Hi, robot and machine-tool builders keep asking us for a 750 W AC servomotor in the common 80 mm frame, with a holding brake so that a vertical axis stays put when the power goes. It's for our own catalogue, about 50,000 a year on our own lines. We'll pay for tooling that lasts if it saves time on each motor. It's a middle-priced product: it can't be fancy, but it can't come back either.

Our drive runs on single-phase 220 V and gives the motor 4.6 A continuously and 16.3 A at peak. From that we need 2.39 Nm at 3000 rpm, 8.36 Nm in bursts, 6000 rpm at the top, and smooth running at low speed. The brake must hold 3.2 Nm unpowered and open on 24 V, even hot and with the supply 10 % low. Position has to be absolute, turns included, after a power cut; the cable brings 5 V, a backup battery and an RS-485 pair. The shaft's end sees 392 N sideways and 147 N pushed inward. Expect 40 °C air, an aluminium mounting plate about 250 mm square, and IP67 with the plugs on.

It has to drop into existing machines: 80 mm square flange, 70 h7 pilot 3 mm high, and four M6 screws with 12 mm washers on a 90 mm circle, put in from the motor's side with an ordinary key. The shaft is 19 h6 and 35 mm long, with a 6 x 6 x 25 key and an M6 thread in its end. Keep it within 145 mm behind the mounting face, 55 mm from the axis to the top of the connectors, and 3.3 kg. Both cables should unplug, and a technician must be able to swap the encoder electronics without pulling the rotor.

**Design reasoning**

**What the ratings ask**

2.39 Nm at 3000 rpm is 2.39 x 314 = 751 W, so power and torque agree. The drive's currents fix the winding: 2.39 / 4.6 = 0.52 Nm/A. The brake must close without power. The worst bearing case is 392 N at the very end of the shaft with 147 N pushing inward.

**What goes where along the shaft**

From the front I place seal, bearing, stator, brake, second bearing and encoder. The brake could sit behind the rear bearing, but it is 31 mm long and the encoder's magnet would then hang that much further from its support. Between the bearings, the brake leaves the magnet right beside one.

An extruded tube with two end caps would make a cheap body, but it adds a sealed joint at the front and separates the pilot from the stator's bore. I prefer a front housing with pilot, seal seat, bearing seat and stator bore in one piece, 74 mm long. A 36 mm rear housing carries the brake and rear bearing, and an 18 mm cover closes the encoder. Both housings are die-cast A380, painted, then turned where things fit. The cover is moulded in PBT-GF30, with a slide for the tower that carries the encoder's connector.

The mounting screws shape the section. An M6 head 10 mm across on the 90 mm circle reaches in to 40 mm from the axis, so the body's diagonal flats lie at 39.6 mm. The washer reaches in to 39 mm, so for 9 mm behind the flange they drop to 38.9 mm.

**Torque from 35 mm of iron**

The stator is 75 mm outside, 49 mm in the bore and 35 mm long. Rated torque needs a shear of 2.39 / (2π x 0.0245² x 0.035) = 18 kPa at the bore, and peak torque 63 kPa. That calls for a well-filled slot and a good way out for the heat.

A one-piece lamination would have to be wound through slot mouths under 4 mm wide, with a lane left free for the needle. I split the ring into twelve teeth, wind each in the open and then close the ring. Neighbouring coils end up less than half a millimetre apart, with two layers of 0.2 mm aramid paper between them. Each tooth carries 43 turns of 0.75 mm wire, four coils in series to a phase. A progressive die stamps the M400-50A sheets and interlocks them, so 840 sheets arrive as twelve packs. Moulded PPS caps insulate the ends, and a ring-shaped circuit board joins the coils in star.

The housing is shrunk over the ring, 0.09 mm tight. Filled epoxy then closes in the end turns and takes their heat to the wall; ribs on the housing's floor key it against turning.

The rotor has ten poles of 3 mm NdFeB arcs under a glass-fibre band, with a 0.5 mm air gap. Twelve slots and ten poles cog 60 times a turn, every 6 degrees, so I set the magnets in two rows staggered by half of that, 3 degrees. At 6000 rpm a 5 g magnet pulls outward with 0.005 x 628² x 0.0223 = 44 N, about 0.2 MPa on its bond, and the band backs that up.

**Shaft and bearings**

The bearing centres are 99.5 mm apart and the load acts 45.5 mm ahead of the front one. The front bearing carries 392 x 145 / 99.5 = 571 N, the rear one 179 N. A 6004 in front, at about 9.4 kN dynamic rating, gives (9400 / 571)³ million turns, roughly 25,000 h at 3000 rpm. The 6202 behind is the fixed bearing and also takes 147 N plus about 100 N from the wave washer. Its equivalent load is about 0.56 x 179 + 1.7 x 247 = 520 N, or some 18,000 h with both loads always on. At 110 °C the grease may fail first; its type and life must be settled.

Fixing the rear bearing keeps the shaft's heat growth out of the encoder's gap. The front one slides against the wave washer, and an O-ring round it stops creep. The shaft is C45, hardened under the seal and ground. Bending at the groove under the front bearing's rear edge is about 17,000 Nmm / 717 mm³ = 24 MPa, or 72 MPa with a notch factor of 3, against a fatigue limit near 250 MPa.

**A brake that still opens when hot**

Six springs of 41 N press a steel armature on a lined disc, and the disc on a fixed plate. The linings work at 26 mm mean radius. One face at a friction of 0.4 would hold 0.4 x 246 x 0.026 = 2.6 Nm, too little. Two faces hold 5.1 Nm, and still 3.2 Nm if friction falls to 0.25.

The coil has 1430 turns and 68 ohm: 8.5 W and 505 ampere-turns cold at 24 V. At 120 °C and 21.6 V that drops to 325, for which I estimate 390 N of pull across the new 0.2 mm gap. Three spacers set that gap. They are ground to match the measured armature and disc, because ordinary tolerances on armature, disc and spacers would use up much of it.

The magnet body and the splined hub are sintered; armature, plate and disc carrier are stamped. The disc slides on the hub, so shaft growth doesn't load the brake.

**Encoder, leads and water**

A magnet on the shaft's end turns in front of an angle chip, and counters on the battery rail keep the turns. An optical disc would need a cleaner room than one beside a greased bearing. The board stands on a moulded PPS base, away from the hot metal, under a steel shield.

Phase, earth and brake leads enter through one six-way socket on the main housing. The phases run along a trough behind the resin to the ring board. The brake's leads go the other way, to a small plug that can be reached with the housings 40 mm apart. They are the only leads between the housings. The encoder has its own seven-way socket on the cover.

The shaft seal is FKM, since its lip runs hot, and at 6.3 m/s at top speed. O-rings close both housing joints, and a silicone gasket lies under each socket. The encoder socket has a seal for its plug; the power plug must bring its own.

**Building and servicing it**

The stator is wound, closed, shrunk in and potted, and the power socket goes on. The rotor stands on its drive end while the brake, then the rear housing with its bearing, go over it. This unit is guided into the stator, the brake plugged in and the housings screwed together. Encoder, cover and shaft seal follow. For service, four screws free the cover, and its lead has slack to lift it clear. The board then comes out without touching a bearing, though a new one needs its angle set again.

**Check against the brief**

- Rated torque: to be tested, as holding it depends on the heat below. I expect 0.53 Nm/A warm x 4.6 A = 2.44 Nm, only 2 % over before seal, bearing and iron drag. These must be worked out, and the stack lengthened if they take more, though that also raises the voltage at top speed.
- Peak torque: to be tested. I estimate 8.4 Nm at 16.3 A with hot magnets, practically no margin; a field calculation must come first.
- 6000 rpm: to be tested. At 36 V per 1000 rpm the winding makes 216 V, 305 V at the crest, against 311 V rectified. Top speed is for light load and leans on the drive's field weakening, which the buyer must confirm.
- Smooth running: to be tested; I expect cogging under 0.01 Nm.
- Brake holding: met, 5.1 Nm at 0.4 friction against 3.2 Nm. Opening hot at 21.6 V: to be tested; I expect it up to a gap of 0.31 mm, which leaves 0.11 mm for wear. It is for holding, not for routine stops.
- Absolute position after a power cut: not shown. Angle chip and counters aren't in the model yet and must be laid out, then tested.
- Shaft loads: strength met, 72 of 250 MPa; bearing life open until the grease is chosen.
- Heat at 40 °C: to be tested. Each phase works out at 0.72 ohm, so copper loss is 3 x 4.6² x 0.72 = 46 W even cold. I estimate the winding at up to 120 °C and the housing at up to 112 °C. The encoder's connector is rated for only 105 °C, with the board near 100 °C, so it needs a type rated higher if tests show over 105 °C there. At 112 °C the housing burns at a touch, and keeping it near 65 °C would allow only a third of the heat, 25 K of rise instead of 72 K. So the catalogue would have to require a guard wherever hands can reach the motor, and a hot-surface sign on top of the housing, in front of the power socket, warns whoever opens that guard. The buyer has yet to accept this, or a lower rating.
- IP67: to be tested. Nitrile O-rings are good for about 100 °C, and at full continuous load the housing may reach 112 °C. All three are therefore FKM, at a somewhat higher price.
- Mounting: met, 80 mm flange, 70 h7 x 3 mm pilot, 7 mm holes on 90 mm. Shaft: key and M6 thread met, but only the front 30 of its 35 mm are 19 h6; the buyer must say if hubs go deeper.
- Length: met, 128 mm of 145. Height over the connectors: met, 47.9 mm from the axis, of 55.
- Mass: estimated at 2.8 kg, to be weighed.
- Unplugging and encoder access: met, with two sockets and the board ten screws away.
- Price level: not costed; parts, tooling and line time at 50,000 a year must be.

design.py (build123d, millimetres) builds the pieces and their assembly, and ends with product, the parts list, where each made piece names the folder of its shop programs. Its other words: bodies: what moves as one, the first standing still; joins: how the copies of a body hold; joints: a tree, each at 0 in the pose drawn; after: joints that move first; stops: copies that meet at the end of a range; springs: their two ends; cables: drawn only; order: each copy with the way it comes from, and how far; show: about six seconds of the product at work; stands: false if it is held, hung or bolted down; mounted: what a wall, door or bench holds; carries: the load of its use; yearly: how many are made in a year; spec: the ratings, loads, sizes and flows of such a product; drives: what moves each axis; tools: tool points with their payload. Part 1 of 3:

FILE: design.py
"""80 mm, 750 W AC servomotor with a 24 V holding brake and a magnetic absolute encoder.

Motor frame: Z runs rearward along the shaft from the mounting face, Y is up. Angles are seen from behind.
"""
import math
from functools import cache

from build123d import *


# ---- Mounting face: 80 mm servo flange, pilot 70 h7, PCD 90, shaft 19 h6 with a DIN 6885 key
FRAME, FLANGE_T, FLANGE_CUT = 80, 8, 8
BOLT_CIRCLE, BOLT_D, BOLT_DRAFT, BOLT_SINK_D = 90, 7, 1.5, 7.8
PILOT_D, PILOT_H = 70, 3
SHAFT_D, SHAFT_OUT = 19, 35
KEY_W, KEY_L, KEY_FLOOR, KEY_ANGLE = 6, 25, 6, 48
KEY_FIT = 0.03  # both keyways are P9, the tight seat
END_THREAD, END_THREAD_L, END_SINK_D = 6, 15, 7.2

# ---- Body
MAIN_L, REAR_L, COVER_L = 74, 36, 18
LOBE, LOBE_R, LOBE_DRAFT, DIAGONAL = 24.6, 3.4, 4, 39.6  # the knurled head of an M6 bolt passes along the corners
REAR_DRAFT = 0.8  # the rear housing tapers to leave its die
NECK_LOBE, NECK_R, NECK_DIAGONAL, NECK_L, NECK_RAMP = 23.8, 3, 38.9, 9, 0.8  # room for ISO 7089 washers under the bolts
SCREW_CIRCLE, HOUSING_SCREW_ANGLE, COVER_SCREW_ANGLE = 83.5, 60, 30
M3_CLEAR, M3_DEPTH, HOUSING_THREAD_L = 3.4, 7, 10.5
DOWEL_D, DOWEL_L, DOWEL_ANGLE, DOWEL_HOLE_L = 2.5, 8, 210, 4.5
STOCK, FLANGE_STOCK = 0.5, 0.3  # machining stock on the castings; less on the mounting face, their thickest place
LABEL_L, LABEL_H, LABEL_T, LABEL_Z, LABEL_Y = 36, 20, 0.1, 40, 1.5
SIGN_D, SIGN_R, SIGN_Z = 32, 1.5, 38  # the hot-surface sign: circle through its sharp corners, their rounding, and its place on top

# ---- Bearings and seals: bore, outside, width
FRONT_BEARING, FRONT_BEARING_Z, FRONT_RING_D = (20, 42, 12), 4.5, 27
REAR_BEARING, REAR_BEARING_Z, REAR_RING_D = (15, 35, 11), 104.5, 21.4
FRONT_JOURNAL_D, FRONT_SEAT_D, REAR_JOURNAL_D = 20.01, 42.02, 15.005  # k5; H7, to float; k5
SEAL_D, SEAL_W, SEAL_LIP_D = 30, 5, 27
CREEP_CORD, CREEP_GROOVE_D, CREEP_GROOVE_W, CREEP_Z = 1.5, 44.4, 2, 10.5
FLOOR_Z, WASHER_Z, BOSS_D, BOSS_Z, RIBS, RIB_T, RIB_H = 2, 3, 47.8, 15, 4, 2.5, 7  # the ribs run to the thin flats, clear of the flange's heavy corners
CIRCLIP_D, CIRCLIP_T, CIRCLIP_GROOVE_W = 37, 1.5, 1.6
SPIGOT_L, SPIGOT_PLAY = 3.5, 0.03
CORD, GROOVE_W, GROOVE_DEPTH, GROOVE_FROM = 1, 1.3, 0.75, 0.8
# The cover seals on its face, where its screws set the squeeze of 23 %; its moulded bore has play
COVER_SPIGOT_D, COVER_PLAY, COVER_CORD, COVER_GLAND = 71, 0.3, 1.5, (2, 1.15)

# ---- Stator: 12 teeth, 43 turns of 0.75 mm wire on each, four coils in series to a phase: 36 V a 1000 rpm, 0.53 Nm/A when warm, 0.72 ohm
TEETH, STATOR_D, STATOR_BORE, STATOR_Z, SHRINK_FIT = 12, 75, 49, 19.5, 0.09
SHEET, SHEETS = 0.5, 70
INTERLOCK_D, INTERLOCK_H, INTERLOCK_FIT, STATOR_INTERLOCKS = 1.5, 0.25, 0.02, [(28, 0), (31, 0)]
TOOTH_W, YOKE_X, SHOE_X, SHOE_TIP = 5.8, 33, 25.7, (25, 4.8)
LOCK_AT, LOCK_R = 35.85, 0.75
PEG_X, PEG_D = 34.3, 1.5
# Every path from the wire to the core is 2.5 long or more; two wings of paper lie between the coils of a slot
LINER_T, LINER_CUFF, LINER_LIP, LINER_TUCK = 0.2, 2.5, 0.8, 2.7
CAP_T, CAP_H, CAP_R, CAP_EDGE, CAP_INNER, PIN_LEDGE = 3, 9, 35.9, 0.7, (7.4, 7), 6.2
COIL_X, COIL_TIERS, END_TURN, WIRE_D = 26, 4, 5, 0.75
PIN_D, PIN_L, PIN_Y, PIN_IN, PIN_SEAT_D, PIN_KNURL_D = 1, 8, 4.3, 3, 1.1, 1.18
RING_D, RING_BORE, RING_T, LEAD_PAD_R = 72.4, 51, 1.6, 27.8
LEAD_PAD_ANGLES = {"V": -15, "U": 15, "W": 45}  # each over a slot, between two coils
# The stator is potted in its housing, round a mandrel: the resin closes over end turns, pins and ring, takes their heat to the wall,
# and is keyed by the floor's ribs. Behind it, a rim keeps the leads off the rotor
REAR_POTTING_L, RIM_T, RIM_H, MANDREL_LAP, LID_LIP = 12.2, 1.3, 3.3, 1.5, 1.5
POWER_LEAD_D, BRAKE_LEAD_D, LEAD_BEND = 1.3, 1, 3.1  # the bend's radius in diameters

# ---- Rotor: 10 poles in two staggered rows
POLES, STAGGER = 10, 3
CORE_D, CORE_SEAT_D, KNURL_FIT, INDEX_D = 41.4, 22, 0.05, 2.5
MAGNET_T, MAGNET_ARC, BAND_T = 3, 32.6, 0.2
MAGNET_BED, BED_RISE, BOND = 0.1, 1, 0.03  # the epoxy under the magnets and between them; the play of a seat for retaining compound
BALANCE_D, BALANCE_T, BALANCE_CIRCLE, BALANCE_HOLE_D = 47.6, 2, 34, 4
COLLAR_D, WAIST_D, HUB_SEAT_D, TAIL_D, RELIEF_W, NARROW_RELIEF_W, RELIEF = 26, 21.5, 20, 19, 1.5, 0.7, 0.3
TAIL_THREAD, TAIL_THREAD_L, TAIL_PILOT_D, TAIL_PILOT_L, TAIL_SHORT = 6, 12, 8, 3, 0.3

# ---- Brake: 6 x 41 N on two linings at 26 mm radius hold 5.1 Nm at the lining's static friction of 0.4, and still 3.2 Nm at 0.25.
# The coil gives 505 ampere-turns, and 325 at 120 C and 21.6 V. These pull 390 N across the new gap and lift the armature up to a gap of 0.31;
# at 24 V it lifts up to 0.35 hot and 0.47 cold
BRAKE_D, BRAKE_BORE, BRAKE_L, BRAKE_Z, BRAKE_GAP = 69, 20, 21, 80.5, 0.2
BRAKE_CIRCLE, BRAKE_SCREW_ANGLE, BRAKE_SLOT_ANGLE, BRAKE_SLOT_W, BRAKE_SLOT_L = 62, 30, 330, 5, 6
GROOVE_IN_D, GROOVE_OUT_D, GROOVE_L = 36, 56, 16.5
BOBBIN_D, BOBBIN_L, BOBBIN_WALL, WINDING_D = 55.4, 16, 0.8, 54.8
SPRINGS, SPRING_D, SPRING_WIRE, SPRING_COILS, SPRING_FREE, POCKET_D, POCKET_L = 6, 4.6, 0.9, 11, 18.6, 4.8, 15
ARMATURE_T, PLATE_T, PLATE_BORE, SPACER_D, SPACER_BORE = 3.8, 2.8, 34, 5.2, 3.2
DISC_D, CARRIER_T, LINING_T, LINING_BORE = 56, 1, 1, 48
SPLINES, SPLINE_ROOT_D, SPLINE_TIP_D, SPLINE_PLAY, SPLINE_LEAD_IN = 20, 28, 31.6, 0.09, 0.5
HUB_Z, HUB_L, HUB_COLLAR_D, HUB_COLLAR_L = 66.7, 9.3, 27, 4
HUB_KEY_W, HUB_KEY_L, HUB_KEY_FLOOR, HUB_KEY_Z = 4, 8, 7.5, 71.7
BRAKE_PLUG_AT, BRAKE_PLUG_ANGLE, BRAKE_PLUG_PITCH, BRAKE_PLUG_OUT = 31.5, 300, 2, 2
BRAKE_SOCKET, BRAKE_PLUG = (7, 9, 3.6), (5.4, 7, 2.4)  # wide, long, high
# The socket's foot slides into a notch in the plate's rim, and the housing's bore shuts it in
NOTCH_AT, FOOT_TO, FOOT_LIP, FOOT_T, FOOT_PLAY = 32, 35.1, 1, 1, 0.1

# ---- Inside of the rear housing
REAR_BORE, REAR_WALL, BRAKE_SEAT_D, BRAKE_SEAT_L, REAR_POCKET_D, REAR_LIP_D, REAR_LIP_T = 71, 4, 69.2, 3, 68.6, 29, 1.5
SPOT_FACE_D, SPOT_FACE = 6, 0.3

# ---- Encoder: a moulded base keeps the housing's heat from the board
ENCODER_CLOCK, ENCODER_PILOT_D, BASE_CIRCLE, POST_THREAD_L, HEADER_ANGLE = 15, 40, 55, 6.5, -60
BASE_D, BASE_T, BASE_STEP_D, BASE_STEP_H, BASE_BORE, BASE_RECESS, BASE_H, BASE_HOLE_D, BASE_PLAY = 61, 2.5, 44, 4.8, 25, 3.7, 8, 2.9, 0.15
BASE_POST_D, BASE_INSERT = 6, (2, 3)
BOARD_D, BOARD_T, BOARD_CIRCLE, BOARD_HOLE_D, HEADER_R = 40, 1.2, 33, 2.2, 18.6
HEADER = (4.3, 9, 2.9)  # SH pattern, 7 ways: deep, wide, high
SHIELD_BORE, SHIELD_T, SHIELD_H, SHIELD_BEND, SHIELD_NOTCH_W, SHIELD_NOTCH_H = 44.6, 0.5, 9.2, 1.5, 14, 6.5
HOLDER_D, HOLDER_T, HOLDER_FLATS, HOLDER_NOSE_D, HOLDER_H, HOLDER_STUD_L = 19, 2.5, 17, 9, 3.8, 11
SENSE_MAGNET, SENSE_POCKET_D = (6, 2.5), 6.1

# ---- Cover
COVER_FLANGE_T, COVER_WALL, CUP_D, CUP_TOP_D, CUP_EDGE, CUP_FOOT, COVER_EDGE, NOTCH_R = 7, 2.3, 71, 69.5, 1.3, 0.6, 0.5, 3.3
GATE_SEAT, GATE_D = 8, 1.7
TOWER_X, TOWER_W, TOWER_L, TOWER_TOP, TOWER_R, CHIMNEY = 12.8, 22.4, 13, 40.8, 1.3, (9.6, 7)

# ---- Sockets
POWER_X, POWER_Z, PAD_STEP, PAD_BLEND, SOCKET_EDGE = -8.2, 63, 0.5, 0.45, 0.3
POWER_FLANGE, POWER_SCREWS, POWER_SHROUD, POWER_BOSS_H, POWER_INSERTS = (28.4, 19.8, 1.9), (22.6, 14.1), (15.2, 12.4, 6.3), 3.5, 23
POWER_PIN_D, POWER_PITCH, POWER_ROW, BRAKE_ROW = 1.2, 3.3, -1.2, 3.6
# The pad rises inside the socket's skirt, so that the screw holes end blind, short of the sealed room
PAD_TOP, PAD_THREAD_L, PAD_DRILL_L, WINDOW, WINDOW_STOCK, REBATE_W, SKIRT_T, SKIRT_H, SKIRT_PLAY = 41.6, 2.7, 3.3, (22.4, 13.2), 0.2, 1.4, 0.85, 0.9, 0.2
# Each phase's tail has a channel of its own: 3.6 of air to earthed metal, and over 5 along the plastic to the brake's pins
BARRIER_T, BARRIER_H, COMB_H, CHANNEL_END = 1, 3.8, 1.6, -3.6
# The earth screw stands on a ledge in the window
EARTH_SCREW, EARTH_HOLE_L, LEDGE_DEPTH, LEDGE_CORNER, LEDGE_END = (-8.1, 0.9), 8, 2.5, (-5.9, -2.3), -9.2
LUG_T, LUG_L, LUG_ANGLE, BARREL_D, BARREL_L = 0.6, 4.9, -80, 2.2, 3
ENCODER_FLANGE_T, ENCODER_SCREWS, ENCODER_SHROUD, ENCODER_BOSS_H = 2, (17.6, 8.4), (11.4, 6.2, 6.3), 3.2
SOCKET_SCREW_D, SOCKET_SCREW_L, TOWER_SCREW_L, DOME_D, DOME_H, DOME_RIM, CROSS = 2, 4, 8, 3.5, 1.6, 0.5, (2, 0.5, 1)  # the cross: across, wide, deep
SIGNAL_PIN_D, SIGNAL_PITCH, SIGNAL_ROW = 1, 2.2, 0.95
SOCKET_PLUG, SOCKET_FLOOR, PIN_TAIL, PIN_TIP, PIN_COLLAR = 0.7, 2, 2.5, 5.8, (0.8, 1.2)
GASKET_W, GASKET_H, GASKET_GROOVE, GASKET_LAND, PLUG_SEAL, SEAL_STRETCH = 1, 1.3, (1.6, 0.95), 0.5, (1.1, 1.3), 0.15

# ---- Stations along the shaft
STACK = SHEET * SHEETS
STACK_END = STATOR_Z + STACK
RING_Z = STACK_END + CAP_H
TROUGH_Z = STACK_END + REAR_POTTING_L
COVER_Z = MAIN_L + REAR_L
BRAKE_END = BRAKE_Z + BRAKE_L
ARMATURE_Z = BRAKE_Z - BRAKE_GAP - ARMATURE_T
DISC_Z = ARMATURE_Z - CARRIER_T - 2 * LINING_T
PLATE_Z = DISC_Z - PLATE_T
SPACER_L = BRAKE_Z - DISC_Z
FRONT_SHOULDER = FRONT_BEARING_Z + FRONT_BEARING[2]
HOLDER_Z = REAR_BEARING_Z + REAR_BEARING[2]
SHAFT_END = HOLDER_Z - TAIL_SHORT
BASE_Z = COVER_Z + SPIGOT_L
BOARD_Z = BASE_Z + BASE_H
BRAKE_PLUG_Z = PLATE_Z - BRAKE_SOCKET[2] / 2
TOWER_Z = COVER_L - TOWER_L / 2
# The same in the rear housing, from its joint face
REAR_FLOOR = BRAKE_END - MAIN_L
REAR_BACK = REAR_FLOOR + REAR_WALL
REAR_SEAT = REAR_BEARING_Z - MAIN_L
REAR_LIP = HOLDER_Z - MAIN_L
REAR_TOP = REAR_L + SPIGOT_L
REAR_END = REAR_LIP + REAR_LIP_T


def polar(r, angle):
    return r * math.cos(math.radians(angle)), r * math.sin(math.radians(angle))


def circle_of(count, diameter, first):
    return [polar(diameter / 2, first + 360 / count * k) for k in range(count)]


def corners_of(pitch):
    return [(i * pitch[0] / 2, j * pitch[1] / 2) for i, j in ((1, 1), (-1, 1), (-1, -1), (1, -1))]


def slope(depth, degrees):
    return depth * math.tan(math.radians(degrees))


BOLTS = circle_of(4, BOLT_CIRCLE, 45)
HOUSING_SCREWS = circle_of(4, SCREW_CIRCLE, HOUSING_SCREW_ANGLE)
COVER_SCREWS = circle_of(4, SCREW_CIRCLE, COVER_SCREW_ANGLE)
DOWEL = polar(SCREW_CIRCLE / 2, DOWEL_ANGLE)
BRAKE_SCREWS = circle_of(3, BRAKE_CIRCLE, BRAKE_SCREW_ANGLE)
SPRING_POCKETS = circle_of(SPRINGS, (BRAKE_D + GROOVE_OUT_D) / 2, 0)
BASE_POSTS = circle_of(3, BASE_CIRCLE, ENCODER_CLOCK)
BASE_HOLES = circle_of(3, BASE_CIRCLE, 0)
BOARD_HOLES = circle_of(3, BOARD_CIRCLE, 0)
POWER_PINS = [(POWER_PITCH * (1.5 - k), POWER_ROW) for k in range(4)]  # V, U, W, earth
BRAKE_PINS = [(-POWER_PITCH, BRAKE_ROW), (0, BRAKE_ROW)]
SIGNAL_PINS = [(SIGNAL_PITCH * (k - 3) / 2, SIGNAL_ROW * (-1) ** k) for k in range(7)]
PAD = Plane((POWER_X, PAD_TOP, POWER_Z), x_dir=(1, 0, 0), z_dir=(0, 1, 0))
TOWER = Plane((TOWER_X, TOWER_TOP, TOWER_Z), x_dir=(1, 0, 0), z_dir=(0, 1, 0))
FLIP = Rot(180, 0, 0)


# ---------------------------------------------------------------- sketches
def outline(points, plane=Plane.XY):
    """A polygon; a third number rounds that corner."""
    corners = [Vector(*p[:2]) for p in points]
    with BuildSketch() as sketch:
        with BuildLine():
            ends = []
            for k, (corner, point) in enumerate(zip(corners, points)):
                back, on = (corners[k - 1] - corner).normalized(), (corners[(k + 1) % len(corners)] - corner).normalized()
                run = point[2] / math.tan(math.radians(back.get_angle(on) / 2)) if len(point) == 3 else 0
                ends.append((corner + back * run, corner + on * run))
                if run:
                    TangentArc(*ends[-1], tangent=-back)
            for k in range(len(ends)):
                Line(ends[k - 1][1], ends[k][0])
        make_face()
    face = sketch.face()
    return plane * (face if face.normal_at().Z > 0 else -face)


def half_section(points):
    """A (radius, z) outline, to be revolved about Z."""
    return outline(points, Plane.XZ)


def rounded(size, radius, plane=Plane.XY, grow=0):
    return outline([(x, y, radius + grow) for x, y in corners_of((size[0] + 2 * grow, size[1] + 2 * grow))], plane)


def window_outline(grow=0, plane=Plane.XY):
    """The round-ended window under the power socket."""
    with BuildSketch() as sketch:
        SlotOverall(WINDOW[0] + 2 * grow, WINDOW[1] + 2 * grow)
    return plane * sketch.face()


def four_times(points):
    turn = lambda p, k: p if k == 0 else turn((-p[1], p[0], *p[2:]), k - 1)
    return [turn(p, k) for k in range(4) for p in points]


def corner_points(lobe, edge_r, inset=0, diagonal=DIAGONAL):
    """One hollowed corner of the body: ledge, diagonal flat, ledge."""
    half, ledge, rise, reach = FRAME / 2 - inset, lobe - inset, slope(1, LOBE_DRAFT), (diagonal - inset) * math.sqrt(2)
    root = (reach - ledge - half * rise) / (1 - rise)
    return [(half, ledge, edge_r - inset), (root, reach - root, 4 + inset), (reach - root, root, 4 + inset), (ledge, half, edge_r - inset)]


def body_outline(z, lobe=LOBE, edge_r=LOBE_R, diagonal=DIAGONAL):
    return outline(four_times(corner_points(lobe, edge_r, 0, diagonal)), Plane.XY.offset(z))


def cover_outline(z):
    """The body's outline, with one lobe of each corner notched round a housing screw."""
    x, y = HOUSING_SCREWS[0]
    ledge, root = corner_points(LOBE, LOBE_R, slope(REAR_L, REAR_DRAFT) - 0.05)[:2]
    half, floor, side = ledge[0], y - NOTCH_R, x - NOTCH_R
    notch = [(root[0] + root[1] - floor, floor, 1.2), (side + 0.6, floor + 0.1, 3), (side - 0.4, half - 1.5, 1.5), (side - 2.8, half, 3)]
    return outline(four_times([ledge, root, *notch]), Plane.XY.offset(z))


def spline_outline(play=0):
    """Straight-flanked 30 degree spline of the brake hub."""
    root, tip, pitch = SPLINE_ROOT_D / 2 + 2 * play, SPLINE_TIP_D / 2 + 2 * play, 360 / SPLINES
    flank = math.degrees(slope((SPLINE_TIP_D - SPLINE_ROOT_D) / 4, 30) / tip)
    half = pitch / 4 + math.degrees(play / 4 / tip)
    tooth = [(root, -half - flank), (tip, -half + flank), (tip, half - flank), (root, half + flank)]
    return outline([(*polar(r, a + pitch * k), 0.4) for k in range(SPLINES) for r, a in tooth])


def keyseat_outline(width, start, end, floor):
    """A round-ended seat on the shaft's +X side."""
    with BuildSketch(Plane((floor, 0, (start + end) / 2), x_dir=(0, 0, 1), z_dir=(1, 0, 0))) as sketch:
        SlotOverall(end - start, width)
    return sketch.sketch


def edges_at(part, z):
    return part.edges().filter_by(lambda edge: all(abs((edge @ t).Z - z) < 0.001 for t in (0, 0.5, 1)))


def facing_front(z):
    return Plane((0, 0, z), x_dir=(1, 0, 0), z_dir=(0, 0, -1))


def blind_hole(d, depth, plane, at, core=None, core_depth=None, point=118):
    """A hole into the face on that plane; with a core, a thread and the drilled hole under it."""
    core, core_depth = core or d, core_depth or depth
    step = [(d / 2, -depth), (core / 2, -depth)] if core < d else []
    with BuildPart() as hole:
        revolve(half_section([(0, 1), (d / 2, 1), *step, (core / 2, -core_depth), (0, -core_depth - slope(core / 2, 90 - point / 2))]), Axis.Z)
    return plane * Pos(*at) * hole.part


# ---------------------------------------------------------------- housings and cover
MAIN_BORE = [(STATOR_D / 2 + 0.4, MAIN_L), (STATOR_D / 2, MAIN_L - 0.8), (STATOR_D / 2, STATOR_Z + 2), (STATOR_D / 2 + RELIEF, STATOR_Z + 1),
             (STATOR_D / 2 + RELIEF, STATOR_Z, 0.4), (CAP_R, STATOR_Z)]
FRONT_SEAT = [(FRONT_SEAT_D / 2 + 0.5, BOSS_Z), (FRONT_SEAT_D / 2, BOSS_Z - 0.5), (FRONT_SEAT_D / 2, WASHER_Z, 0.4), (SEAL_LIP_D / 2, WASHER_Z)]
SEAL_SEAT = [(SEAL_D / 2 + 0.3, -PILOT_H), (SEAL_D / 2, 0.5 - PILOT_H), (SEAL_D / 2, SEAL_W - PILOT_H, 0.4), (SEAL_LIP_D / 2, SEAL_W - PILOT_H)]
PILOT = [(PILOT_D / 2 - 0.6, -PILOT_H), (PILOT_D / 2 - 0.01, 0.6 - PILOT_H), (PILOT_D / 2 - 0.01, 0, 0.4)]


def main_room():
    """What the core leaves free in the main housing."""
    top, mouth, seat = MAIN_L + STOCK, STATOR_D / 2 - 0.3, FRONT_BEARING[1] / 2 - 0.3
    with BuildPart() as room:
        revolve(half_section([(0, top), (mouth, top), (mouth - slope(top - FLOOR_Z, 0.85), FLOOR_Z, 1.5),
                              (BOSS_D / 2 + slope(BOSS_Z - FLOOR_Z, 2), FLOOR_Z, 1.5), (BOSS_D / 2, BOSS_Z, 0.8), (seat, BOSS_Z),
                              (seat - slope(BOSS_Z - WASHER_Z, 2), WASHER_Z + STOCK, 1), (0, WASHER_Z + STOCK)]), Axis.Z)
        with BuildSketch(Plane.XY.offset(FLOOR_Z - 1)):
            with PolarLocations((BOSS_D + STATOR_D) / 4, RIBS):
                Rectangle((STATOR_D - BOSS_D) / 2 + 3, RIB_T + 2 * slope(RIB_H + 1, 2.5))
        extrude(amount=RIB_H + 1, taper=2.5, mode=Mode.SUBTRACT)
        fillet([e for e in room.edges(Select.LAST) if e.length < (STATOR_D - BOSS_D) / 2], 0.8)
    return room.part


def window_room():
    """What the top slide leaves free: the window, less the earth screw's ledge."""
    (side, back), far = LEDGE_CORNER, WINDOW[0]
    with BuildPart() as room:
        extrude(-window_outline(-WINDOW_STOCK, PAD.offset(STOCK)), 12, taper=2)
        ledge = [(side, far), (-far, far), (-far, -far), (LEDGE_END, -far), (LEDGE_END, back, 1.2), (side, back, 0.8)]
        extrude(-outline(ledge, PAD.offset(STOCK - LEDGE_DEPTH)), 12, taper=-2, mode=Mode.SUBTRACT)
    return room.part


def bolt_holes():
    """Cored from the front, with a chamfer."""
    r, rise = BOLT_D / 2, slope(FLANGE_T / 2, BOLT_DRAFT)
    with BuildPart() as hole:
        revolve(half_section([(0, -FLANGE_STOCK), (BOLT_SINK_D / 2 + FLANGE_STOCK, -FLANGE_STOCK), (r + rise, BOLT_SINK_D / 2 - r - rise), (r - rise, FLANGE_T), (0, FLANGE_T)]), Axis.Z)
    return [Pos(*at) * hole.part for at in BOLTS]


@cache
def main_casting():
    half, neck_end = FRAME / 2, FLANGE_T + NECK_L
    with BuildPart() as casting:
        extrude(outline(four_times([(half, half - FLANGE_CUT, 3), (half - FLANGE_CUT, half, 3)]), Plane.XY.offset(-FLANGE_STOCK)), FLANGE_T + FLANGE_STOCK)
        extrude(body_outline(FLANGE_T, NECK_LOBE, NECK_R, NECK_DIAGONAL), NECK_L)
        loft([body_outline(neck_end, NECK_LOBE, NECK_R, NECK_DIAGONAL), body_outline(neck_end + NECK_RAMP)], ruled=True)
        extrude(body_outline(neck_end + NECK_RAMP), MAIN_L + STOCK - neck_end - NECK_RAMP)
        revolve(half_section([(0, 0), (PILOT_D / 2 + 0.6, 0), (PILOT_D / 2 + 0.4, -PILOT_H), (SEAL_D / 2 - 0.4, -PILOT_H), (0, -PILOT_H)]), Axis.Z)
        extrude(rounded(POWER_FLANGE, 2.5, PAD.offset(half - 1 - PAD_TOP), 0.15), PAD_STEP + 1, taper=3)
        fillet([e for e in casting.edges(Select.LAST) if e.bounding_box().max.Y < half + 0.01], PAD_BLEND)
        extrude(rounded(POWER_FLANGE, 2.5, PAD.offset(half + PAD_STEP - PAD_TOP), -SKIRT_T - SKIRT_PLAY), PAD_TOP + STOCK - half - PAD_STEP, taper=3)
        add(main_room(), mode=Mode.SUBTRACT)
        seal_floor = SEAL_W - PILOT_H - STOCK
        revolve(half_section([(0, -PILOT_H), (SEAL_D / 2 - 0.4, -PILOT_H), (SEAL_D / 2 - 0.8, seal_floor, 0.8), (0, seal_floor)]), Axis.Z, mode=Mode.SUBTRACT)
        add([window_room(), *bolt_holes()], mode=Mode.SUBTRACT)
    return casting.part


@cache
def make_main_housing():
    with BuildPart() as housing:
        add(main_casting())
        split(bisect_by=Plane.XY.offset(MAIN_L), keep=Keep.BOTTOM)
        revolve(half_section([(PILOT[0][0], -PILOT_H - 1), *PILOT, (FRAME, 0), (FRAME, -PILOT_H - 1)]), Axis.Z, mode=Mode.SUBTRACT)
        revolve(half_section([(0, MAIN_L), *MAIN_BORE, (FRONT_SEAT[0][0], STATOR_Z), *FRONT_SEAT, *SEAL_SEAT[::-1], (0, -PILOT_H)]), Axis.Z, mode=Mode.SUBTRACT)
        with Locations((0, 0, CREEP_Z)):  # an O-ring keeps the floating bearing from creeping
            Cylinder(CREEP_GROOVE_D / 2, CREEP_GROOVE_W, mode=Mode.SUBTRACT)
        extrude(rounded(POWER_FLANGE, 2.5, PAD, 1), 1, mode=Mode.SUBTRACT)
        extrude(-window_outline(REBATE_W, PAD), GASKET_GROOVE[1], mode=Mode.SUBTRACT)
        extrude(-window_outline(0, PAD), LEDGE_DEPTH, mode=Mode.SUBTRACT)
        with Locations(PAD.offset(-LEDGE_DEPTH)), Locations(EARTH_SCREW):
            Hole(1.5, EARTH_HOLE_L)
        joint = Plane.XY.offset(MAIN_L)
        add([blind_hole(3, HOUSING_THREAD_L, joint, at, 2.5, HOUSING_THREAD_L + 2) for at in HOUSING_SCREWS], mode=Mode.SUBTRACT)
        add(blind_hole(DOWEL_D, DOWEL_L / 2, joint, DOWEL, DOWEL_D - 0.2, DOWEL_L / 2 + 1), mode=Mode.SUBTRACT)
        add([blind_hole(2, PAD_THREAD_L, PAD, at, 1.6, PAD_DRILL_L, 180) for at in corners_of(POWER_SCREWS)], mode=Mode.SUBTRACT)
    return housing.part


def spigot(d, face, way):
    """A spigot from its tip to the joint face; way: +1 if it points rearward."""
    r = (d - SPIGOT_PLAY) / 2
    return [(r - 0.4, face + way * SPIGOT_L), (r, face + way * (SPIGOT_L - 0.6)), (r, face, 0.4)]


FRONT_SPIGOT, BACK_SPIGOT = spigot(STATOR_D, 0, -1), spigot(COVER_SPIGOT_D, REAR_L, 1)
RING_GROOVE_R = FRONT_SPIGOT[1][0] - GROOVE_DEPTH
REAR_SEAT_BORE = [(BRAKE_SEAT_D / 2, REAR_FLOOR - BRAKE_SEAT_L), (BRAKE_SEAT_D / 2, REAR_FLOOR, 0.4),
                  (REAR_BEARING[1] / 2 + 0.4, REAR_FLOOR), (REAR_BEARING[1] / 2, REAR_FLOOR + 0.4), (REAR_BEARING[1] / 2, REAR_LIP, 0.4),
                  (REAR_LIP_D / 2, REAR_LIP), (REAR_LIP_D / 2, REAR_END + STOCK)]
ENCODER_PILOT = [(ENCODER_PILOT_D / 2 - 0.42, REAR_END), (ENCODER_PILOT_D / 2 - 0.02, REAR_END - 0.4), (ENCODER_PILOT_D / 2 - 0.02, REAR_TOP, 0.4)]


@cache
def rear_casting():
    front, top, rim = -SPIGOT_L - STOCK, REAR_TOP + STOCK, REAR_FLOOR - BRAKE_SEAT_L
    seat, boss, pocket = REAR_BEARING[1] / 2 - 0.3, ENCODER_PILOT_D / 2 + 0.4, REAR_POCKET_D / 2
    hollow = [(pocket, top), (pocket - slope(top - REAR_BACK, 2.5), REAR_BACK, 1), (boss + slope(REAR_END - REAR_BACK, 2.5), REAR_BACK, 1.5), (boss, REAR_END + STOCK)]
    with BuildPart() as casting:
        extrude(body_outline(-STOCK), REAR_L + 2 * STOCK, taper=REAR_DRAFT)
        revolve(half_section([(0, front), (STATOR_D / 2 + 0.4, front), (STATOR_D / 2 + 0.6, 0), (COVER_SPIGOT_D / 2 + 0.6, REAR_L), (COVER_SPIGOT_D / 2 + 0.4, top),
                              *hollow, (0, REAR_END + STOCK)]), Axis.Z)
        revolve(half_section(hollow), Axis.Z, mode=Mode.SUBTRACT)
        revolve(half_section([(0, front), (REAR_BORE / 2, front), (REAR_BORE / 2 - slope(rim - front, 1.2), rim), (BRAKE_SEAT_D / 2 - 0.3, rim + 0.8),
                              (BRAKE_SEAT_D / 2 - 0.4, REAR_FLOOR - STOCK, 0.8), (seat, REAR_FLOOR - STOCK), (seat - slope(REAR_LIP - REAR_FLOOR, 2), REAR_LIP - STOCK, 1), (0, REAR_LIP - STOCK)]), Axis.Z, mode=Mode.SUBTRACT)
        with BuildSketch(Plane.XY.offset(REAR_BACK - 1)):  # ribs and posts for the encoder
            with PolarLocations(BASE_CIRCLE / 2, 3, ENCODER_CLOCK):
                Circle(3.4)
                with Locations((-0.3, 0)):
                    Rectangle(15.4, 3.6)
        extrude(amount=top - REAR_BACK + 1, taper=2.5)
        for screws, d in ((HOUSING_SCREWS, 3.3), (COVER_SCREWS, 2.7)):  # cored leads for the drills
            with BuildSketch(Plane.XY.offset(REAR_L + STOCK)), Locations(*screws):
                Circle(d / 2)
            extrude(amount=-3 * d, taper=1.5, mode=Mode.SUBTRACT)
    return casting.part


def make_rear_housing():
    with BuildPart() as housing:
        add(rear_casting())
        revolve(half_section([(0, -SPIGOT_L), *FRONT_SPIGOT, (FRAME, 0), (FRAME, -2 * SPIGOT_L), (0, -2 * SPIGOT_L)]), Axis.Z, mode=Mode.SUBTRACT)
        add(Pos(0, 0, -GROOVE_FROM - GROOVE_W) * make_ring(FRAME, 2 * RING_GROOVE_R, GROOVE_W), mode=Mode.SUBTRACT)
        revolve(half_section([(0, REAR_END), *ENCODER_PILOT, *BACK_SPIGOT, (FRAME, REAR_L), (FRAME, REAR_END + 1), (0, REAR_END + 1)]), Axis.Z, mode=Mode.SUBTRACT)
        revolve(half_section([(0, REAR_SEAT_BORE[0][1]), *REAR_SEAT_BORE, (0, REAR_END + STOCK)]), Axis.Z, mode=Mode.SUBTRACT)
        with Locations((0, 0, REAR_SEAT - CIRCLIP_GROOVE_W / 2)):
            Cylinder(CIRCLIP_D / 2, CIRCLIP_GROOVE_W, mode=Mode.SUBTRACT)
        with Locations(*[(*at, REAR_L) for at in HOUSING_SCREWS]):
            Hole(M3_CLEAR / 2)
        with Locations(*[(*at, REAR_BACK) for at in BRAKE_SCREWS]):
            CounterBoreHole(M3_CLEAR / 2, SPOT_FACE_D / 2, SPOT_FACE)
        add([blind_hole(3, M3_DEPTH, Plane.XY.offset(REAR_L), at, 2.5, M3_DEPTH + 2) for at in COVER_SCREWS], mode=Mode.SUBTRACT)
        add([blind_hole(2.5, POST_THREAD_L, Plane.XY.offset(REAR_TOP), at, 2.05, POST_THREAD_L + 1.5) for at in BASE_POSTS], mode=Mode.SUBTRACT)
        add(blind_hole(DOWEL_D + 0.1, DOWEL_HOLE_L, facing_front(0), (DOWEL[0], -DOWEL[1])), mode=Mode.SUBTRACT)
    return housing.part


COVER_PARTING = COVER_L - TOWER_L


def tower_outline():
    """The tower from above: it narrows to the back, and its front corners are round."""
    half, lean = TOWER_W / 2, slope(TOWER_L, 0.7)
    return outline([(half, TOWER_L / 2, TOWER_R), (-half, TOWER_L / 2, TOWER_R), (lean - half, -TOWER_L / 2), (half - lean, -TOWER_L / 2)], TOWER)


@cache
def cover_skin():
    with BuildPart(mode=Mode.PRIVATE) as flange:
        extrude(cover_outline(COVER_PARTING), COVER_FLANGE_T - COVER_PARTING, taper=1)
        fillet(edges_at(flange, COVER_FLANGE_T), COVER_EDGE)
        extrude(-cover_outline(COVER_PARTING), COVER_PARTING, taper=0.6)
    with BuildPart() as skin:
        revolve(half_section([(0, COVER_FLANGE_T), (CUP_D / 2, COVER_FLANGE_T), (CUP_TOP_D / 2, COVER_L), (0, COVER_L)]), Axis.Z)
        extrude(-tower_outline(), TOWER_TOP / 2)
        fillet([e for e in edges_at(skin, COVER_L) if e.center().Y < TOWER_TOP - 0.1], CUP_EDGE)
        add(flange.part)
        fillet(edges_at(skin, COVER_FLANGE_T).filter_by(lambda e: e.geom_type == GeomType.CIRCLE and abs(e.radius - CUP_D / 2) < 0.01), CUP_FOOT)
    return skin.part


def cover_room():
    bore, step, (gland_w, gland_h) = (COVER_SPIGOT_D + COVER_PLAY) / 2, COVER_FLANGE_T - COVER_WALL, COVER_GLAND
    gland = COVER_SPIGOT_D / 2 + gland_w
    with BuildPart() as room:
        revolve(half_section([(0, 0), (gland + 0.03, 0), (gland - 0.03, gland_h, 0.2), (bore + 0.04, gland_h, 0.15), (bore, step, 0.5), (CUP_D / 2 - COVER_WALL + 0.15, step, 0.8),
                              (CUP_TOP_D / 2 - COVER_WALL + 0.15, COVER_L - COVER_WALL, 1), (0, COVER_L - COVER_WALL)]), Axis.Z)
    return room.part


def tower_holes():
    """The lead's way down the tower, the screws' pilot holes and two pockets that keep the walls even."""
    with BuildPart() as holes:
        extrude(-rounded(CHIMNEY, 1.2, TOWER), 15, taper=1)
        with BuildSketch(TOWER), Locations(*corners_of(ENCODER_SCREWS)):
            Circle(0.82)
        extrude(amount=-6.6, taper=0.5)
        for side, depth in ((1, 10), (-1, 5.5)):
            with BuildSketch(TOWER), Locations((side * (ENCODER_SCREWS[0] / 2 - 0.3), 0)):
                RectangleRounded(2.4, 4, 0.8)
            extrude(amount=-depth, taper=1)
    return holes.part


def cover_screw_holes():
    with BuildPart() as holes:
        with BuildSketch(), Locations(*COVER_SCREWS):
            Circle(M3_CLEAR / 2 + 0.05)
        extrude(amount=COVER_FLANGE_T, taper=0.6)
        with BuildSketch(), Locations(*circle_of(4, SCREW_CIRCLE - 3.7, COVER_SCREW_ANGLE - 7)):  # pockets that keep the walls even
            Circle(1.2)
        extrude(amount=COVER_FLANGE_T - COVER_WALL, taper=1)
    return holes.part


def gate_seat():
    """The square seat in the middle of the back, and the dimple round the gate's stub."""
    with BuildPart() as seat:
        extrude(-rounded((GATE_SEAT, GATE_SEAT), 0.3, Plane.XY.offset(COVER_L)), 0.1, taper=10)
        Cylinder(GATE_D / 2, 3 * COVER_L, mode=Mode.SUBTRACT)
        revolve(half_section([(GATE_D / 2, COVER_L), (GATE_D / 2, COVER_L - 0.5), (1.4, COVER_L - 0.5), (1.8, COVER_L)]), Axis.Z)
    return seat.part


def make_encoder_cover():
    with BuildPart() as cover:
        add(cover_skin())
        for hollow in (cover_room(), tower_holes(), cover_screw_holes(), gate_seat()):
            add(hollow, mode=Mode.SUBTRACT)
    return cover.part


def make_rating_label():
    with BuildPart() as label:
        extrude(rounded((LABEL_L, LABEL_H), 0.5), LABEL_T)
    return label.part


def make_hot_surface_sign():
    with BuildPart() as sign:
        extrude(outline([(x, y, SIGN_R) for x, y in circle_of(3, SIGN_D, 90)]), LABEL_T)
    return sign.part


# ---------------------------------------------------------------- stator
def interlocks(places):
    """Half-sheared pegs, and the pits under them: the die presses each sheet into the one before."""
    peg, pit = (make_pin(d, INTERLOCK_H) for d in (INTERLOCK_D + INTERLOCK_FIT, INTERLOCK_D))
    return [Pos(*at, SHEET) * peg for at in places], [Pos(*at) * pit for at in places]


def make_stator_lamination():
    pegs, pits = interlocks(STATOR_INTERLOCKS)
    half = 180 / TEETH
    side = [(STATOR_BORE / 2 - 2, SHOE_TIP[1]), (*SHOE_TIP, 0.3), (SHOE_X, TOOTH_W / 2, 0.4), (YOKE_X, TOOTH_W / 2, 0.4), (YOKE_X, slope(YOKE_X, half)), polar(FRAME / 2, half)]
    with BuildPart() as lamination:
        with BuildSketch():
            add(outline(side + [(p[0], -p[1], *p[2:]) for p in side[::-1]]))
            Circle((STATOR_D + SHRINK_FIT) / 2, mode=Mode.INTERSECT)
            Circle(STATOR_BORE / 2, mode=Mode.SUBTRACT)
            with Locations(polar(LOCK_AT, half)):
                Circle(LOCK_R)
            with Locations(polar(LOCK_AT, -half)):
                Circle(LOCK_R + 0.02, mode=Mode.SUBTRACT)
            with Locations((PEG_X, 0)):
                Circle(PEG_D / 2, mode=Mode.SUBTRACT)
        extrude(amount=SHEET)
        add(pegs)
        add(pits, mode=Mode.SUBTRACT)
    return lamination.part


@cache
def make_tooth_insulator():
    """It stays inside the sheet's outline, so that the liners' cuffs stand up round it."""
    core, back, (inner_w, inner_h) = TOOTH_W / 2 - 0.02, YOKE_X + 0.02, CAP_INNER
    with BuildPart() as cap:
        extrude(outline([(core, 0), (core - 0.03, CAP_T, CAP_EDGE), (0.03 - core, CAP_T, CAP_EDGE), (-core, 0)], Plane.YZ.offset(SHOE_X - 0.5)), back - SHOE_X + 1)
        with BuildSketch():  # inner coil support
            side = [(STATOR_BORE / 2 - 2, inner_w / 2), (SHOE_X - 0.3, inner_w / 2), (SHOE_X - 0.02, core - 0.1)]
            add(outline([(x, -y) for x, y in side] + side[::-1]))
            Circle(STATOR_BORE / 2 + 0.15, mode=Mode.SUBTRACT)
        extrude(amount=inner_h, taper=0.6)
        for width, height in ((14.6, PIN_LEDGE), (5, CAP_H)):  # outer support, and the seat of the connection ring
            with BuildSketch():
                Circle(CAP_R)
                with Locations((back, 0)):
                    Rectangle(5, width, align=(Align.MIN, Align.CENTER), mode=Mode.INTERSECT)
            extrude(amount=height, taper=0.6)
        with BuildSketch(), Locations(((SHOE_X + YOKE_X) / 2, 0)):  # cored out over the interlocks
            RectangleRounded(YOKE_X - SHOE_X - 1.5, TOOTH_W - 2.5, 0.6)
        extrude(amount=CAP_T - 1.2, taper=2, mode=Mode.SUBTRACT)
        with BuildSketch(), Locations((PEG_X, 0)):
            Circle(PEG_D / 2 - 0.05)
        extrude(amount=-2, taper=2)
        with Locations(*[(PEG_X, y, PIN_LEDGE) for y in (-PIN_Y, PIN_Y)]):
            Hole(PIN_SEAT_D / 2, PIN_IN)
    return cap.part


def slot_middle(x, clear):
    """The point at x that keeps so far from the middle of the slot."""
    return x, slope(x, 180 / TEETH) - clear


COIL_CLEAR = LINER_T + 0.03


@cache
def make_slot_liner():
    """Its wing is folded over the wound coil and tucked in at the slot's mouth."""
    y, x, t = TOOTH_W / 2, YOKE_X, LINER_T
    lip = (SHOE_TIP[0] - LINER_LIP * (SHOE_X - SHOE_TIP[0]) / (SHOE_TIP[1] - y), SHOE_TIP[1] + LINER_LIP)
    tuck = slot_middle(COIL_X, COIL_CLEAR)[1] - LINER_TUCK
    outside = [lip, (SHOE_X, y, 0.4), (x, y, 0.4), slot_middle(x, COIL_CLEAR - t), slot_middle(COIL_X - t, COIL_CLEAR - t), (COIL_X - t, tuck)]
    inside = [(COIL_X, tuck), slot_middle(COIL_X, COIL_CLEAR), slot_middle(x - t, COIL_CLEAR), (x - t, y + t), (SHOE_X + 0.7 * t, y + t), (lip[0] + t, lip[1])]
    with BuildPart() as liner:
        extrude(outline(outside + inside), STACK / 2 + LINER_CUFF, both=True)
    return liner.part


@cache
def make_stator_coil():
    core, reach = TOOTH_W / 2 + LINER_T, STACK / 2 + CAP_T
    tier = (YOKE_X - LINER_T - COIL_X) / COIL_TIERS
    with BuildPart() as coil:
        for k in range(COIL_TIERS):
            x, wide = slot_middle(COIL_X + k * tier, COIL_CLEAR)
            extrude(rounded((2 * wide, 2 * (reach + min(wide - core, END_TURN))), wide - core + 0.5, Plane.YZ.offset(x)), tier)
        extrude(rounded((2 * core, 2 * reach), CAP_T - LINER_CUFF, Plane.YZ.offset(COIL_X)), YOKE_X - COIL_X, mode=Mode.SUBTRACT)
        with BuildSketch(Plane.XY.offset(STACK / 2 + PIN_LEDGE)), Locations((PEG_X, -PIN_Y), (PEG_X, PIN_Y)):  # both ends, wrapped round their pins
            Circle(PIN_D / 2 + WIRE_D)
            Rectangle(3, WIRE_D, align=(Align.MAX, Align.CENTER))
            Circle(PIN_D / 2, mode=Mode.SUBTRACT)
        extrude(amount=WIRE_D)
    return coil.part


def make_pin(d, length, edge=0):
    with BuildPart() as pin:
        Cylinder(d / 2, length, align=(Align.CENTER, Align.CENTER, Align.MIN))
        if edge:
            chamfer(pin.edges().filter_by(GeomType.CIRCLE), edge)
    return pin.part


def make_terminal_pin():
    """Its knurled foot is pressed into the insulator, down to the hole's floor."""
    r, foot = PIN_D / 2, PIN_KNURL_D / 2
    with BuildPart() as pin:
        revolve(half_section([(0, 0), (r - 0.1, 0), (foot, 0.4), (foot, PIN_IN - 0.2), (r, PIN_IN - 0.2), (r, PIN_L - 0.15), (r - 0.15, PIN_L), (0, PIN_L)]), Axis.Z)
    return pin.part


def terminal(tooth, side):
    """Where a coil's start (-1) or end (+1) stands."""
    return polar(math.hypot(PEG_X, PIN_Y), 360 / TEETH * tooth + side * math.degrees(math.atan2(PIN_Y, PEG_X)))


TERMINALS = [terminal(tooth, side) for tooth in range(TEETH) for side in (-1, 1)]
LEAD_PADS = {phase: polar(LEAD_PAD_R, angle) for phase, angle in LEAD_PAD_ANGLES.items()}
RING_HOLE_D, LEAD_HOLE_D = PIN_D + 0.3, 1.4


def make_connection_ring():
    with BuildPart() as ring:
        with BuildSketch():
            Circle(RING_D / 2)
            Circle(RING_BORE / 2, mode=Mode.SUBTRACT)
            with Locations(*TERMINALS):
                Circle(RING_HOLE_D / 2, mode=Mode.SUBTRACT)
            with Locations(*LEAD_PADS.values()):
                Circle(LEAD_HOLE_D / 2, mode=Mode.SUBTRACT)
        extrude(amount=RING_T)
    return ring.part


def lead_exit(phase, rise):
    """A point of a phase lead, which leaves its pad at 45 degrees toward the power socket; from the stack's end."""
    (x, y), (u, v) = LEAD_PADS[phase], polar(rise, LEAD_PAD_ANGLES[phase] + 90)
    return x + u, y + v, CAP_H + RING_T + rise


def potting(profile, others, wired):
    """One end of the stator's resin, from the stack's face, less all that it closes in. Its share in the slots is not drawn"""
    middle = Pos(0, 0, -STACK / 2)
    tooth = [make_tooth_insulator(), middle * make_slot_liner(), middle * FLIP * make_slot_liner(), (middle if wired else middle * FLIP) * make_stator_coil()]
    with BuildPart(mode=Mode.PRIVATE) as filled:
        revolve(half_section(profile), Axis.Z)
        for piece in tooth:
            add([Rot(0, 0, 360 / TEETH * k) * piece for k in range(TEETH)], mode=Mode.SUBTRACT)
        for piece in others:
            add(piece, mode=Mode.SUBTRACT)
    with BuildPart() as resin:
        add(filled.solids().sort_by(SortBy.VOLUME)[-1])
    return resin.part


def make_front_potting():
    """It fills the housing down to the floor; the mandrel's lip seals round the bearing boss."""
    bore, outer, boss, lip, floor = STATOR_BORE / 2, STATOR_D / 2, FRONT_SEAT_D / 2 + 2, STATOR_Z - BOSS_Z + MANDREL_LAP, STATOR_Z - FLOOR_Z + 1
    profile = [(bore, 0), (outer, 0), (outer, floor), (boss, floor), (boss, lip), (bore, lip)]
    return potting(profile, [FLIP * Pos(0, 0, -STATOR_Z) * make_main_housing()], False)


def make_rear_potting():
    """It fills the housing out to the wall; a silicone lid forms the trough and shuts the socket's window while it cures."""
    bore, outer, back = STATOR_BORE / 2, STATOR_D / 2, REAR_POTTING_L
    profile = [(bore, 0), (outer, 0), (outer, back - LID_LIP), (outer - LID_LIP, back), (bore + RIM_T + 0.2, back), (bore + RIM_T, back + RIM_H), (bore + 0.5, back + RIM_H), (bore, back + RIM_H - 0.5)]
    pins = [Pos(*at, PIN_LEDGE - PIN_IN) * make_pin(PIN_D, PIN_L) for at in TERMINALS]
    leads = [Plane(lead_exit(phase, 0), z_dir=Vector(lead_exit(phase, 1)) - Vector(lead_exit(phase, 0))) * Pos(0, 0, -1) * make_pin(POWER_LEAD_D, 5) for phase in LEAD_PADS]
    return potting(profile, [Pos(0, 0, CAP_H) * make_ring(RING_D, RING_BORE, RING_T), pins, leads], True)


# ---------------------------------------------------------------- rotor
CORE_SEAT_END = STACK_END + BALANCE_T + 0.5
SHAFT_FRONT = [(SHAFT_D / 2 - 0.4, -SHAFT_OUT), (SHAFT_D / 2, 0.4 - SHAFT_OUT), (SHAFT_D / 2, -PILOT_H - 2), (FRONT_JOURNAL_D / 2, -PILOT_H - 0.8),
               (FRONT_JOURNAL_D / 2, FRONT_SHOULDER), (COLLAR_D / 2 - 0.3, FRONT_SHOULDER), (COLLAR_D / 2, FRONT_SHOULDER + 0.3)]
SHAFT_REAR = [(REAR_JOURNAL_D / 2 - 0.5, SHAFT_END), (REAR_JOURNAL_D / 2, SHAFT_END - 0.8), (REAR_JOURNAL_D / 2, REAR_BEARING_Z), (TAIL_D / 2, REAR_BEARING_Z),
              (TAIL_D / 2, HUB_Z + HUB_L + 0.2), (HUB_SEAT_D / 2, HUB_Z + HUB_L - 1), (HUB_SEAT_D / 2, HUB_Z), (WAIST_D / 2, HUB_Z), (WAIST_D / 2, CORE_SEAT_END + 1),
              (CORE_SEAT_D / 2, CORE_SEAT_END), (CORE_SEAT_D / 2, STATOR_Z - BALANCE_T), (COLLAR_D / 2, STATOR_Z - BALANCE_T)]
# Relief grooves before the shoulders: diameter of the seat, front edge, width
SHAFT_RELIEFS = [(FRONT_BEARING[0], FRONT_SHOULDER - RELIEF_W, RELIEF_W), (HUB_SEAT_D, HUB_Z, RELIEF_W), (REAR_BEARING[0], REAR_BEARING_Z, RELIEF_W),
                 (CORE_SEAT_D, STATOR_Z - BALANCE_T, NARROW_RELIEF_W)]

def make_shaft():
    with BuildPart() as shaft:
        revolve(half_section([(0, -SHAFT_OUT), *SHAFT_FRONT, *SHAFT_REAR[::-1], (0, SHAFT_END)]), Axis.Z)
        for d, z, width in SHAFT_RELIEFS:
            revolve(half_section([(d / 2 - RELIEF, z), (d / 2 + 0.2, z), (d / 2 + 0.2, z + width), (d / 2 - RELIEF, z + width)]), Axis.Z, mode=Mode.SUBTRACT)
        add(blind_hole(END_THREAD, END_THREAD_L, facing_front(-SHAFT_OUT), (0, 0), 5, END_THREAD_L + 3), mode=Mode.SUBTRACT)
        add(blind_hole(TAIL_THREAD, TAIL_THREAD_L + 1, Plane.XY.offset(SHAFT_END), (0, 0), 5, TAIL_THREAD_L + 4), mode=Mode.SUBTRACT)
        with Locations(facing_front(-SHAFT_OUT)):
            CounterSinkHole(2.5, END_SINK_D / 2, 2, 90)
        with Locations((0, 0, SHAFT_END)):
            CounterSinkHole(TAIL_PILOT_D / 2, TAIL_PILOT_D / 2 + 0.5, TAIL_PILOT_L, 90)
        extrude(keyseat_outline(KEY_W - KEY_FIT, -SHAFT_OUT - KEY_W, KEY_L - SHAFT_OUT, KEY_FLOOR), KEY_W, mode=Mode.SUBTRACT)
        extrude(keyseat_outline(HUB_KEY_W - KEY_FIT, HUB_KEY_Z - HUB_KEY_L / 2, HUB_KEY_Z + HUB_KEY_L / 2, HUB_KEY_FLOOR), HUB_KEY_W, mode=Mode.SUBTRACT)
    return shaft.part


def make_shaft_key():
    with BuildPart() as key:
        extrude(keyseat_outline(KEY_W, -KEY_W, KEY_L, 0), KEY_W)
        split(bisect_by=Plane.XY, keep=Keep.TOP)
        chamfer(key.edges().group_by(Axis.X)[-1], 0.3)
    return key.part


def make_hub_key():
    with BuildPart() as key:
        extrude(keyseat_outline(HUB_KEY_W, -HUB_KEY_L / 2, HUB_KEY_L / 2, 0), HUB_KEY_W)
    return key.part


BALANCE_HOLES = circle_of(POLES, BALANCE_CIRCLE, 0)
ROTOR_INTERLOCKS = [BALANCE_HOLES[k] for k in (1, 4, 6, 9)]  # the last sheet's pegs stand in holes of the balance ring
INDEX_HOLES = circle_of(2, BALANCE_CIRCLE, -STAGGER / 2)  # two packs, back to back on the same pins of the press, stand staggered


def core_outline():
    with BuildSketch() as core:
        Circle(CORE_D / 2)
        with PolarLocations(CORE_D / 2, POLES, 180 / POLES):  # ribs that space the magnets
            RectangleRounded(1.6, 1.1, 0.3)
    return core.sketch


def make_rotor_lamination():
    pegs, pits = interlocks(ROTOR_INTERLOCKS)
    with BuildPart() as lamination:
        with BuildSketch():
            add(core_outline())
            Circle((CORE_SEAT_D - KNURL_FIT) / 2, mode=Mode.SUBTRACT)
            with Locations(*INDEX_HOLES):
                Circle(INDEX_D / 2, mode=Mode.SUBTRACT)
        extrude(amount=SHEET)
        add(pegs)
        add(pits, mode=Mode.SUBTRACT)
    return lamination.part


MAGNET_R = CORE_D / 2 + MAGNET_BED
MAGNET_ANGLES = [row * STAGGER + 360 / POLES * k for row in (0, 1) for k in range(POLES)]


def make_rotor_magnet():
    r, half = MAGNET_R, MAGNET_ARC / 2
    with BuildPart() as magnet:
        with BuildSketch():
            with BuildLine():
                inner = ThreePointArc(polar(r, -half), (r, 0), polar(r, half))
                outer = ThreePointArc(polar(r + MAGNET_T, -half), (r + MAGNET_T, 0), polar(r + MAGNET_T, half))
                Line(inner @ 0, outer @ 0)
                Line(inner @ 1, outer @ 1)
            make_face()
        extrude(amount=STACK / 2)
    return magnet.part


def make_magnet_bed():
    """The epoxy of one row: it covers every sheet's edge, and is squeezed up over the ribs between the magnets."""
    with BuildPart() as bed:
        with BuildSketch():
            Circle(MAGNET_R + BED_RISE)
            add(core_outline(), mode=Mode.SUBTRACT)
        extrude(amount=STACK / 2)
        with PolarLocations(0, POLES):
            add(make_rotor_magnet(), mode=Mode.SUBTRACT)
    return bed.part


def make_ring(outer, bore, length):
    with BuildPart() as ring:
        with BuildSketch():
            Circle(outer / 2)
            Circle(bore / 2, mode=Mode.SUBTRACT)
        extrude(amount=length)
    return ring.part


def make_magnet_band():
    return make_ring(2 * (MAGNET_R + MAGNET_T + BAND_T), 2 * (MAGNET_R + MAGNET_T), STACK)


BALANCE_BORE, HUB_BORE = CORE_SEAT_D + 0.1, HUB_SEAT_D + BOND  # bonded; the front ring passes over the knurl


def make_balance_ring():
    with BuildPart() as ring:
        with BuildSketch():
            Circle(BALANCE_D / 2)
            Circle(BALANCE_BORE / 2, mode=Mode.SUBTRACT)
            with Locations(*BALANCE_HOLES):  # for balancing putty
                Circle(BALANCE_HOLE_D / 2, mode=Mode.SUBTRACT)
        extrude(amount=BALANCE_T)
    return ring.part


# ---------------------------------------------------------------- brake
@cache
def brake_body_blank(stock=0):
    with BuildPart() as blank:
        revolve(half_section([(BRAKE_BORE / 2, -stock), (GROOVE_IN_D / 2, -stock), (GROOVE_IN_D / 2, GROOVE_L), (GROOVE_OUT_D / 2, GROOVE_L), (GROOVE_OUT_D / 2, -stock),
                              (BRAKE_D / 2, -stock), (BRAKE_D / 2, BRAKE_L - 0.5), (BRAKE_D / 2 - 0.2, BRAKE_L - 0.5), (BRAKE_D / 2 - 0.8, BRAKE_L), (BRAKE_BORE / 2, BRAKE_L)]), Axis.Z)
    return blank.part


def make_brake_body():
    with BuildPart() as body:
        add(brake_body_blank())
        with BuildSketch(), Locations(*SPRING_POCKETS):
            Circle(POCKET_D / 2)
        extrude(amount=POCKET_L, mode=Mode.SUBTRACT)
        with BuildSketch(), PolarLocations(BRAKE_CIRCLE / 2, 1, BRAKE_SLOT_ANGLE):  # way out for the coil's leads
            Rectangle(12, BRAKE_SLOT_W)
        extrude(amount=BRAKE_SLOT_L, mode=Mode.SUBTRACT)
        with Locations(*BRAKE_SCREWS):
            Hole(1.5)
    return body.part


BOBBIN_CORE_D = GROOVE_IN_D + 0.6 + 2 * BOBBIN_WALL
BOBBIN_DRAFT = slope((BOBBIN_D - BOBBIN_CORE_D) / 2, 0.7)


def make_brake_bobbin():
    bore, core, rim, t = GROOVE_IN_D / 2 + 0.1, BOBBIN_CORE_D / 2, BOBBIN_D / 2, BOBBIN_WALL
    with BuildPart() as bobbin:
        revolve(half_section([(bore + slope(BOBBIN_L, 0.6), 0), (rim, 0), (rim, t), (core, t + BOBBIN_DRAFT, 0.4), (core, BOBBIN_L - t - BOBBIN_DRAFT, 0.4),
                              (rim, BOBBIN_L - t), (rim, BOBBIN_L), (bore, BOBBIN_L)]), Axis.Z)
    return bobbin.part


def make_brake_coil():
    low = BOBBIN_WALL + BOBBIN_DRAFT
    with BuildPart() as coil:
        revolve(half_section([(BOBBIN_CORE_D / 2, low, 0.4), (WINDING_D / 2, low), (WINDING_D / 2, BOBBIN_L - low), (BOBBIN_CORE_D / 2, BOBBIN_L - low, 0.4)]), Axis.Z)
    return coil.part


def make_brake_potting():
    top, inner, outer = GROOVE_L - BOBBIN_L, GROOVE_IN_D / 2, GROOVE_OUT_D / 2
    with BuildPart() as potting:
        revolve(half_section([(inner, 0.15), (outer, 0.15), (outer, GROOVE_L), (BOBBIN_D / 2, GROOVE_L), (BOBBIN_D / 2, GROOVE_L - BOBBIN_WALL), (WINDING_D / 2, GROOVE_L - BOBBIN_WALL - 0.02),
                              (WINDING_D / 2, top + BOBBIN_WALL + 0.02), (BOBBIN_D / 2, top + BOBBIN_WALL), (BOBBIN_D / 2, top), (inner, top)]), Axis.Z)
    return potting.part


def make_brake_spring():
    return make_ring(SPRING_D, SPRING_D - 2 * SPRING_WIRE, POCKET_L + BRAKE_GAP)


def rim_notch(angle, width=BRAKE_SLOT_W):
    """Round-ended, and open to the rim."""
    with BuildSketch() as sketch, PolarLocations(NOTCH_AT + 4, 1, angle):
        SlotCenterToCenter(8, width)
    return sketch.sketch


def brake_plate_outline(bore, notch):
    """A disc with three open notches on the screw circle, and one for the coil's leads."""
    with BuildSketch() as sketch:
        Circle(BRAKE_D / 2)
        Circle(bore / 2, mode=Mode.SUBTRACT)
        with PolarLocations(BRAKE_CIRCLE / 2 + 4, 3, BRAKE_SCREW_ANGLE):
            SlotCenterToCenter(8, notch, mode=Mode.SUBTRACT)
        add(rim_notch(BRAKE_SLOT_ANGLE), mode=Mode.SUBTRACT)
    return sketch.sketch


def make_armature():
    with BuildPart() as armature:
        extrude(brake_plate_outline(BRAKE_BORE, SPACER_D + 0.2), ARMATURE_T)
    return armature.part


def make_brake_plate():
    with BuildPart() as plate:
        extrude(brake_plate_outline(PLATE_BORE, M3_CLEAR), PLATE_T)
        extrude(rim_notch(BRAKE_PLUG_ANGLE), PLATE_T, mode=Mode.SUBTRACT)
    return plate.part


def make_brake_spacer():
    return make_ring(SPACER_D, SPACER_BORE, SPACER_L)


def make_disc_carrier():
    with BuildPart() as carrier:
        Cylinder(DISC_D / 2, CARRIER_T, align=(Align.CENTER, Align.CENTER, Align.MIN))
        extrude(spline_outline(SPLINE_PLAY), CARRIER_T, mode=Mode.SUBTRACT)
    return carrier.part
